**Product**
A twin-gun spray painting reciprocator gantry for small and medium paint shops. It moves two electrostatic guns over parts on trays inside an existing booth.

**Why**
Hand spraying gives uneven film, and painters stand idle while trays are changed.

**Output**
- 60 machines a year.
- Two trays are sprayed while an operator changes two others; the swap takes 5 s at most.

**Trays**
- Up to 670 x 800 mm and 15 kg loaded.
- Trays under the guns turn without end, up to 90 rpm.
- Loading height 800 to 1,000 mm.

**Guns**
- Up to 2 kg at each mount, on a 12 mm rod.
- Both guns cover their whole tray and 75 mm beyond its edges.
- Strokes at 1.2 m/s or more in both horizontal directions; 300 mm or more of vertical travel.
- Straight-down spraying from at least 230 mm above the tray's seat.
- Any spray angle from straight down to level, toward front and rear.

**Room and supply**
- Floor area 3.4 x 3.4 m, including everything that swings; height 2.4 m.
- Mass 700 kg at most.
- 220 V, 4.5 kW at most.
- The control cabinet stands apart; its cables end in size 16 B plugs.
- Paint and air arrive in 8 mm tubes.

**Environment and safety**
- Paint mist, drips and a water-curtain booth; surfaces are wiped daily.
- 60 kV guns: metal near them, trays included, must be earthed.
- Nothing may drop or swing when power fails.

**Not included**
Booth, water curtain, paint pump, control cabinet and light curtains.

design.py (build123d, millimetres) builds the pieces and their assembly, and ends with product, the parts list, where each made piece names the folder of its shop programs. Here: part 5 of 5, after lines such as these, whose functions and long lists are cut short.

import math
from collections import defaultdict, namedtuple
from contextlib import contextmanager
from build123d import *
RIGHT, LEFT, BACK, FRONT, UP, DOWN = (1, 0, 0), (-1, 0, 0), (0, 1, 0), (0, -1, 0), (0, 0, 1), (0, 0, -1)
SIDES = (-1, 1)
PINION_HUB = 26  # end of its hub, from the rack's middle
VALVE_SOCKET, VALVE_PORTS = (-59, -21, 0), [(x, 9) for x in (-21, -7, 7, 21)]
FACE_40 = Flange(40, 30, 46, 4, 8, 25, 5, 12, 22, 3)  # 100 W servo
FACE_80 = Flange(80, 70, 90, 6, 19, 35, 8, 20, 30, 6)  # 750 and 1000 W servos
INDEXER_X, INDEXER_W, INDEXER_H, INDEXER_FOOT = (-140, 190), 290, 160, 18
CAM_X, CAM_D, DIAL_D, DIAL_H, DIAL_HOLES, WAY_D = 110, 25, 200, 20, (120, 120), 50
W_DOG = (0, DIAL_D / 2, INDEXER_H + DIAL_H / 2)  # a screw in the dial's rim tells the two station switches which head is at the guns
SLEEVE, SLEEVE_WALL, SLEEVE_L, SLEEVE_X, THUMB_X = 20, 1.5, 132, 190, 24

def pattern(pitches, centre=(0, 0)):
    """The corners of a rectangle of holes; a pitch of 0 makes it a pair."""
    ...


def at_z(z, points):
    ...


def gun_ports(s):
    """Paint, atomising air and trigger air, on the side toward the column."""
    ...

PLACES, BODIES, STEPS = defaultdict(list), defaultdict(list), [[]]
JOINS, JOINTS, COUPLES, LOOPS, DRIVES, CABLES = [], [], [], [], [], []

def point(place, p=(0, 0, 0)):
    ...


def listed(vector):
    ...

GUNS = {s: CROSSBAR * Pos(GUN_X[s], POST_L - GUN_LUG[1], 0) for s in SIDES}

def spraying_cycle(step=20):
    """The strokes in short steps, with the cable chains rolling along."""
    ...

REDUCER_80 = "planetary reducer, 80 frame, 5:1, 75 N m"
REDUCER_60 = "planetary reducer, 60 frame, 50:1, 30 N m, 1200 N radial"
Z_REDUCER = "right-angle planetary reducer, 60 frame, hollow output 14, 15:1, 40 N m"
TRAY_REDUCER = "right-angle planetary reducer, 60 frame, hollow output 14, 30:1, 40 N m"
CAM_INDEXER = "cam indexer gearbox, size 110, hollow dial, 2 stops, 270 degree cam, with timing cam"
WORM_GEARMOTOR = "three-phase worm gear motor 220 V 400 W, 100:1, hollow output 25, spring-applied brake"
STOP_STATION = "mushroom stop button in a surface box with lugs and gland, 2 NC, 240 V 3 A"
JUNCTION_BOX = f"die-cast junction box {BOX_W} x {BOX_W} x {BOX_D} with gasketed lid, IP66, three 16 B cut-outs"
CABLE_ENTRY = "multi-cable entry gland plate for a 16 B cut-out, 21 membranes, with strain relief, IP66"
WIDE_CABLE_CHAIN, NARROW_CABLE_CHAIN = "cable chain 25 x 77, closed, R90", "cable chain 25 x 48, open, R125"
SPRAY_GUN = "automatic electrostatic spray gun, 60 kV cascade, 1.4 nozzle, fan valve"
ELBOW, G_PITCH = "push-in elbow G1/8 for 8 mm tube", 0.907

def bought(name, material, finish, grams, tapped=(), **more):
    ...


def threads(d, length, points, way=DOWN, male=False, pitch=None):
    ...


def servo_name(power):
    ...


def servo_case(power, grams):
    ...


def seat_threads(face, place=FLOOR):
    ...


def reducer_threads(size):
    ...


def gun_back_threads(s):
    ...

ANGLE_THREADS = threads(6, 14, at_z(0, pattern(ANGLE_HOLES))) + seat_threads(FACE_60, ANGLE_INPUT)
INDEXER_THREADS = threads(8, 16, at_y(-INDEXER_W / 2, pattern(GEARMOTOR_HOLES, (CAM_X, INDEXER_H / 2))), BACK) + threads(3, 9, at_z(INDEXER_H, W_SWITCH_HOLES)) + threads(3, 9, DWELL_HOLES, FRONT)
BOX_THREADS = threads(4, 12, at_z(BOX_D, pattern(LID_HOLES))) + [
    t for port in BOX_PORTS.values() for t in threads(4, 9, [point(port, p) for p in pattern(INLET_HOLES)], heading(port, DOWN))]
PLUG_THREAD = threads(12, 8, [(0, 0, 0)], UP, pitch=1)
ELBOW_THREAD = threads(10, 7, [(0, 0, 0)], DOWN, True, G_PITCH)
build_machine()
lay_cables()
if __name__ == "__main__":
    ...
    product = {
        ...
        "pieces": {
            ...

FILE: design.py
            "Y belt": bought("timing belt HTD 5M, 20 wide, steel cords, open, 4095 long", "rubber", "#d8d4c8 plastic", 350, flexible=True),
            "X belt": bought("timing belt HTD 5M, 20 wide, steel cords, open, 5295 long", "rubber", "#d8d4c8 plastic", 450, flexible=True),
            "Tilt belt": bought("timing belt round-tooth 5 mm, 20 wide, steel cords, endless, 1560 long, 312 teeth", "rubber", "black rubber", 110, flexible=True),
            "Coupling": bought("clamp coupling 35 x 40, slit, bores 15 and 20, keyways", "stainless steel 303", "stainless steel", 210),
            "Rack": bought("rack module 1.5, 25 x 20 x 600, drilled", "steel C45", "steel", 2140),
            "Pinion": bought("spur gear module 1.5, 20 teeth, bore 14, keyway, hardened", "steel C45", "blackened steel", 135, threads(5, 5.5, [(0, 7, PINION_HUB - 6)], BACK)),
            "Servo 1000 W": servo_case("1000 W", 2900),
            "Servo 1000 W rotor": bought(servo_name("1000 W"), "steel", "steel", 900),
            "Servo 750 W": servo_case("750 W", 2100),
            "Servo 750 W rotor": bought(servo_name("750 W"), "steel", "steel", 700),
            "Servo 400 W brake": servo_case("400 W brake", 1400),
            "Servo 400 W brake rotor": bought(servo_name("400 W brake"), "steel", "steel", 400),
            "Servo 400 W": servo_case("400 W", 1000),
            "Servo 400 W rotor": bought(servo_name("400 W"), "steel", "steel", 330),
            "Servo 100 W": servo_case("100 W", 400),
            "Servo 100 W rotor": bought(servo_name("100 W"), "steel", "steel", 90),
            "Power plug": bought("circular cable plug M12, power-keyed, angled, 630 V, 16 A", "PA6", "black plastic", 22, PLUG_THREAD),
            "Brake power plug": bought("circular cable plug M12, M-keyed, 5 poles and earth, angled, 630 V, 8 A", "PA6", "black plastic", 22, PLUG_THREAD),
            "Encoder plug": bought("circular cable plug M12, signal-keyed, angled, shielded, 30 V, 2 A", "PA6", "black plastic", 22, PLUG_THREAD),
            "Valve plug": bought("circular cable plug M12, keyed, five poles, 60 V, 4 A", "PA6", "black plastic", 16, PLUG_THREAD),
            "Reducer 80": bought(REDUCER_80, "steel", "blackened steel", 1500, reducer_threads("80")),
            "Reducer 80 adapter": bought(REDUCER_80, "aluminium", "aluminium", 380, seat_threads(FACE_80)),
            "Reducer 80 input": bought(REDUCER_80, "steel", "steel", 130),
            "Reducer 80 output": bought(REDUCER_80, "steel", "steel", 600),
            "Reducer 60": bought(REDUCER_60, "steel", "blackened steel", 650, reducer_threads("60")),
            "Reducer 60 adapter": bought(REDUCER_60, "aluminium", "aluminium", 170, seat_threads(FACE_40)),
            "Reducer 60 input": bought(REDUCER_60, "steel", "steel", 50),
            "Reducer 60 output": bought(REDUCER_60, "steel", "steel", 230),
            "Z reducer": bought(Z_REDUCER, "aluminium", "dark grey paint", 1300, ANGLE_THREADS),
            "Z reducer input": bought(Z_REDUCER, "steel", "steel", 140),
            "Z reducer output": bought(Z_REDUCER, "steel", "steel", 310),
            "Tray reducer": bought(TRAY_REDUCER, "aluminium", "dark grey paint", 1300, ANGLE_THREADS),
            "Tray reducer input": bought(TRAY_REDUCER, "steel", "steel", 140),
            "Tray reducer output": bought(TRAY_REDUCER, "steel", "steel", 310),
            "Indexer": bought(CAM_INDEXER, "cast iron", "#44586c paint", 48000, INDEXER_THREADS),
            "Indexer dial": bought(CAM_INDEXER, "steel", "steel", 11500, threads(12, DIAL_H - 2, at_z(INDEXER_H + DIAL_H, pattern(DIAL_HOLES))) + threads(8, 16, [W_DOG], FRONT)),
            "Indexer cam": bought(CAM_INDEXER, "steel", "steel", 5700),
            "Gearmotor": bought(WORM_GEARMOTOR, "aluminium", "#44586c paint", 12000),
            "Gearmotor output": bought(WORM_GEARMOTOR, "steel", "steel", 1300),
            "Limit switch": bought("inductive proximity switch 18 x 18 x 36, end-sensing, 5 mm, 24 V", "PBT", "#a8142c plastic", 25),
            "Index switch": bought("inductive proximity switch 18 x 18 x 36, end-sensing, 5 mm, 24 V", "PBT", "#a8142c plastic", 25),
            "Barrel switch": bought("inductive proximity switch M8 x 1, 1.5 mm, 24 V", "brass", "nickel", 12, threads(8, 36, [(0, 0, 0)], UP, True, 1)),
            "Switch nut": bought("panel nut M8 x 1", "brass", "nickel", 3, threads(8, 4, [(0, 0, 0)], UP, pitch=1)),
            "Earthing brush": bought("sprung carbon earthing brush in holder M10 x 1", "brass", "brass", 14, threads(10, 10, [(0, 0, 6.5)], UP, True, 1)),
            "Stop station": bought(STOP_STATION, "PC", "#e8c412 plastic", 130),
            "Stop button": bought(STOP_STATION, "PC", "#c01818 plastic", 60),
            "Inlet connector": bought("heavy-duty panel connector 16 B, keyed, 32 poles and earth, 500 V, 16 A, IP65", "aluminium", "grey paint", 260),
            "Signal connector": bought("heavy-duty panel connector 16 B, keyed, 72 poles, screen clamps, 250 V, 10 A, IP65", "aluminium", "grey paint", 260),
            "Arm cable entry": bought(CABLE_ENTRY, "PA6", "grey plastic", 70),
            "Gantry cable entry": bought(CABLE_ENTRY, "PA6", "grey plastic", 70),
            "Junction box": bought(JUNCTION_BOX, "aluminium", "grey paint", 1350, BOX_THREADS),
            "Box lid": bought(JUNCTION_BOX, "aluminium", "grey paint", 430),
            "Bulkhead union": bought("push-in bulkhead union for 8 mm tube, M14 x 1", "stainless steel 316", "stainless steel", 28, threads(14, 20, [(0, 0, 0)], DOWN, True, 1)),
            "Union nut": bought("panel nut M14 x 1", "stainless steel 316", "stainless steel", 3, threads(14, 4, [(0, 0, 0)], UP, pitch=1)),
            "Valve block": bought("pneumatic solenoid valve block, four 3/2 stations, two with a supply of their own, 24 V DC 12 W", "aluminium", "black plastic", 340, threads(12, 8, [VALVE_SOCKET], LEFT, True, 1)),
            "Wide chain link": bought(WIDE_CABLE_CHAIN, "PA6-GF30", "black plastic", 58),
            "Wide chain fixed end": bought(WIDE_CABLE_CHAIN, "PA6-GF30", "black plastic", 38),
            "Wide chain moving end": bought(WIDE_CABLE_CHAIN, "PA6-GF30", "black plastic", 36),
            "Narrow chain link": bought(NARROW_CABLE_CHAIN, "PA6-GF30", "black plastic", 36),
            "Narrow chain fixed end": bought(NARROW_CABLE_CHAIN, "PA6-GF30", "black plastic", 34),
            "Narrow chain moving end": bought(NARROW_CABLE_CHAIN, "PA6-GF30", "black plastic", 32),
            "Left gun barrel": bought(SPRAY_GUN + ", left", "acetal (POM)", "white plastic", 600, threads(10, 9, gun_ports(-1), LEFT, pitch=G_PITCH)),
            "Left gun back": bought(SPRAY_GUN + ", left", "aluminium", "aluminium", 300, gun_back_threads(-1)),
            "Right gun barrel": bought(SPRAY_GUN + ", right", "acetal (POM)", "white plastic", 600, threads(10, 9, gun_ports(1), RIGHT, pitch=G_PITCH)),
            "Right gun back": bought(SPRAY_GUN + ", right", "aluminium", "aluminium", 300, gun_back_threads(1)),
            "Gun plug": bought("circular cable plug M12 with bend guard, keyed, 60 V, 4 A", "PA6", "black plastic", 20, PLUG_THREAD),
            "Air elbow": bought(ELBOW + ", black", "acetal (POM)", "black plastic", 12, ELBOW_THREAD),
            "Left paint elbow": bought(ELBOW + ", white", "acetal (POM)", "white plastic", 12, ELBOW_THREAD),
            "Right paint elbow": bought(ELBOW + ", blue", "acetal (POM)", "#3048c8 plastic", 12, ELBOW_THREAD),
            "Cable tie": bought("cable tie 3.6 x 150", "PA6", "white plastic", 0.7, flexible=True),
            "Loop tie": bought("cable tie 3.6 x 100", "PA6", "white plastic", 0.5, flexible=True),
            "Lead tie": bought("cable tie 3.6 x 250", "PA6", "black plastic", 1.1, flexible=True),
            "Button screw M3x6": {"bought": "ISO7380 M3x6"},
            "Button screw M4x8": {"bought": "ISO7380 M4x8"},
            "Button screw M4x10": {"bought": "ISO7380 M4x10"},
            "Button screw M4x12": {"bought": "ISO7380 M4x12"},
            "Button screw M5x6": {"bought": "ISO7380 M5x6"},
            "Button screw M5x10": {"bought": "ISO7380 M5x10"},
            "Button screw M5x12": {"bought": "ISO7380 M5x12"},
            "Button screw M5x14": {"bought": "ISO7380 M5x14"},
            "Button screw M6x35": {"bought": "ISO7380 M6x35"},

            "Cap screw M3x10": {"bought": "ISO4762 M3x10"},
            "Cap screw M3x12": {"bought": "ISO4762 M3x12"},
            "Cap screw M3x20": {"bought": "ISO4762 M3x20"},
            "Cap screw M4x12": {"bought": "ISO4762 M4x12"},
            "Cap screw M4x16": {"bought": "ISO4762 M4x16"},
            "Cap screw M4x30": {"bought": "ISO4762 M4x30"},
            "Cap screw M4x45": {"bought": "ISO4762 M4x45"},
            "Cap screw M5x12": {"bought": "ISO4762 M5x12"},
            "Cap screw M5x16": {"bought": "ISO4762 M5x16"},
            "Cap screw M5x20": {"bought": "ISO4762 M5x20"},
            "Cap screw M5x40": {"bought": "ISO4762 M5x40"},
            "Cap screw M5x55": {"bought": "ISO4762 M5x55"},
            "Cap screw M5x65": {"bought": "ISO4762 M5x65"},
            "Cap screw M6x16": {"bought": "ISO4762 M6x16"},
            "Cap screw M6x20": {"bought": "ISO4762 M6x20"},
            "Cap screw M8x12": {"bought": "ISO4762 M8x12"},
            "Cap screw M8x20": {"bought": "ISO4762 M8x20"},
            "Cap screw M12x25": {"bought": "ISO4762 M12x25"},
            "Cap screw M12x30": {"bought": "ISO4762 M12x30"},
            "Hex bolt M5x30": {"bought": "ISO4017 M5x30"},
            "Hex bolt M6x12": {"bought": "ISO4017 M6x12"},
            "Set screw M4x5": {"bought": "ISO4026 M4x5"},
            "Set screw M5x6": {"bought": "ISO4026 M5x6"},
            "Set screw M6x8": {"bought": "ISO4026 M6x8"},
            "Set screw M8x10": {"bought": "ISO4026 M8x10"},
        },
        "bodies": BODIES,
        "joins": JOINS,
        # Each range is the axis's own, and clears the frame. Near the ends of Z, the controller's zones keep the tilted guns
        # off the bridge and the holders
        "joints": JOINTS,
        "couples": COUPLES,
        "loops": LOOPS,
        "drives": DRIVES,
        "tools": [
            *[{"on": f"{hand} gun barrel-1", "at": listed(point(GUNS[s], (0, 0, -150))), "payload_kg": 2} for s, hand in zip(SIDES, ("Left", "Right"))],
            *[{"on": f"Cross bar-{n + 1}", "at": listed(point(place, (0, 0, SLEEVE / 2))), "payload_kg": 15} for n, place in enumerate(PLACES["Cross bar"])],
        ],
        # Rails, from the cabinet to a mains and a signal connector on each junction box:
        #   220 V AC, 20 A in all, behind the stop contactor; 24 V DC, 5 A; 12 V, 1 A from each gun's controller.
        #   The cabinet has the 25 A main breaker, a residual-current device, and a fuse for each driver and each low-voltage rail.
        #   The gantry's box uses 16 of its 32 mains poles and 55 of its 72 signal poles; the arm's box 17 and 37.
        # Air, 0.6 to 0.8 MPa, goes through three regulators with gauges on the cabinet, each with its own union, hose and valve inlet:
        #   trigger air at 0.5 MPa, and each gun's atomising air at 0.2 to 0.35 MPa. The fan's width is set on the gun.
        # Y servo: 1 kW driver, 5.1 A, 15 A peak; power 4 x 1 mm2 and encoder lead along the right beam.
        # X servo: 750 W driver, 4.2 A, 13 A peak; power and encoder lead through the Y chain.
        # Z servo: 400 W driver, 2.6 A, 8 A peak, whose 24 V 0.3 A output lifts the brake by two more cores of the six-pole plug; through the Y and X chains.
        # R servo: 100 W driver, 1.1 A, limited to 1.5 A (20 N m); its brake, wired as Z's, holds 16 N m against the 9 of the loaded guns; through all three chains.
        # T1 to T4 servos: a 400 W driver each, limited to 3 A (40 N m); eight leads up the hollow indexer.
        #   The two at the guns turn the same way, 45 degrees apart, and stop if they drift; they take 2 s to reach 90 rpm.
        # W gearmotor: 400 W inverter, 2 A, whose relay lifts the brake by two more cores; one lead under the front cross member.
        #   It is set for 1300 rpm, or 13 at the cam, with ramps of 0.3 s.
        #   The timing cam's switch stops it in the dwell, and each station's switch then bars the way onward; a missed signal times out within the dwell.
        # Two inductive switches each for X, Y and Z, on their drivers' limit inputs, which brake at peak torque; three for W, on the PLC; 24 V, a lead each.
        # Valve block: four PLC outputs, 24 V 0.125 A, by the white lead, for each gun's trigger air and atomising air.
        # Guns: a black cable and a paint hose each, through all three chains.
        # Stop button: two channels to the safety relay, stop category 1. It cuts the valves and the guns' supply at once, the drivers brake,
        #   and after 0.5 s the contactor and the three brakes' outputs drop. Without power the drivers short their motors as dynamic brakes.
        # The booth has two light curtains. The inner one, between the two heads, acts like the stop button and is muted during an index.
        #   The outer one has a relay of its own, which takes the torque off W and the two spindles at the loader only, so that the guns spray on.
        # Earth: the frame, each head beam and the right gun post have a wire and a lug of their own, and wired brushes earth the holders.
        #   The posts' set screws, in bare threads, bond the crossbar, both rods and both guns to that post.
        #   Each power lead has an earth core, which earths its motor and the bridge, carriage or column that this is screwed to.
        "cables": CABLES,
        "order": STEPS[0],
        "show": spraying_cycle(),
        "carries": [{"on": [f"Tray tab-{4 * n + k}" for k in (1, 2, 3, 4)], "newtons": 150} for n in range(4)],
        "spec": {"grams": 520000, "volts": 220, "watts": 4500},  # the mass is an estimate, without booth, tank, fans and cabinet
    }
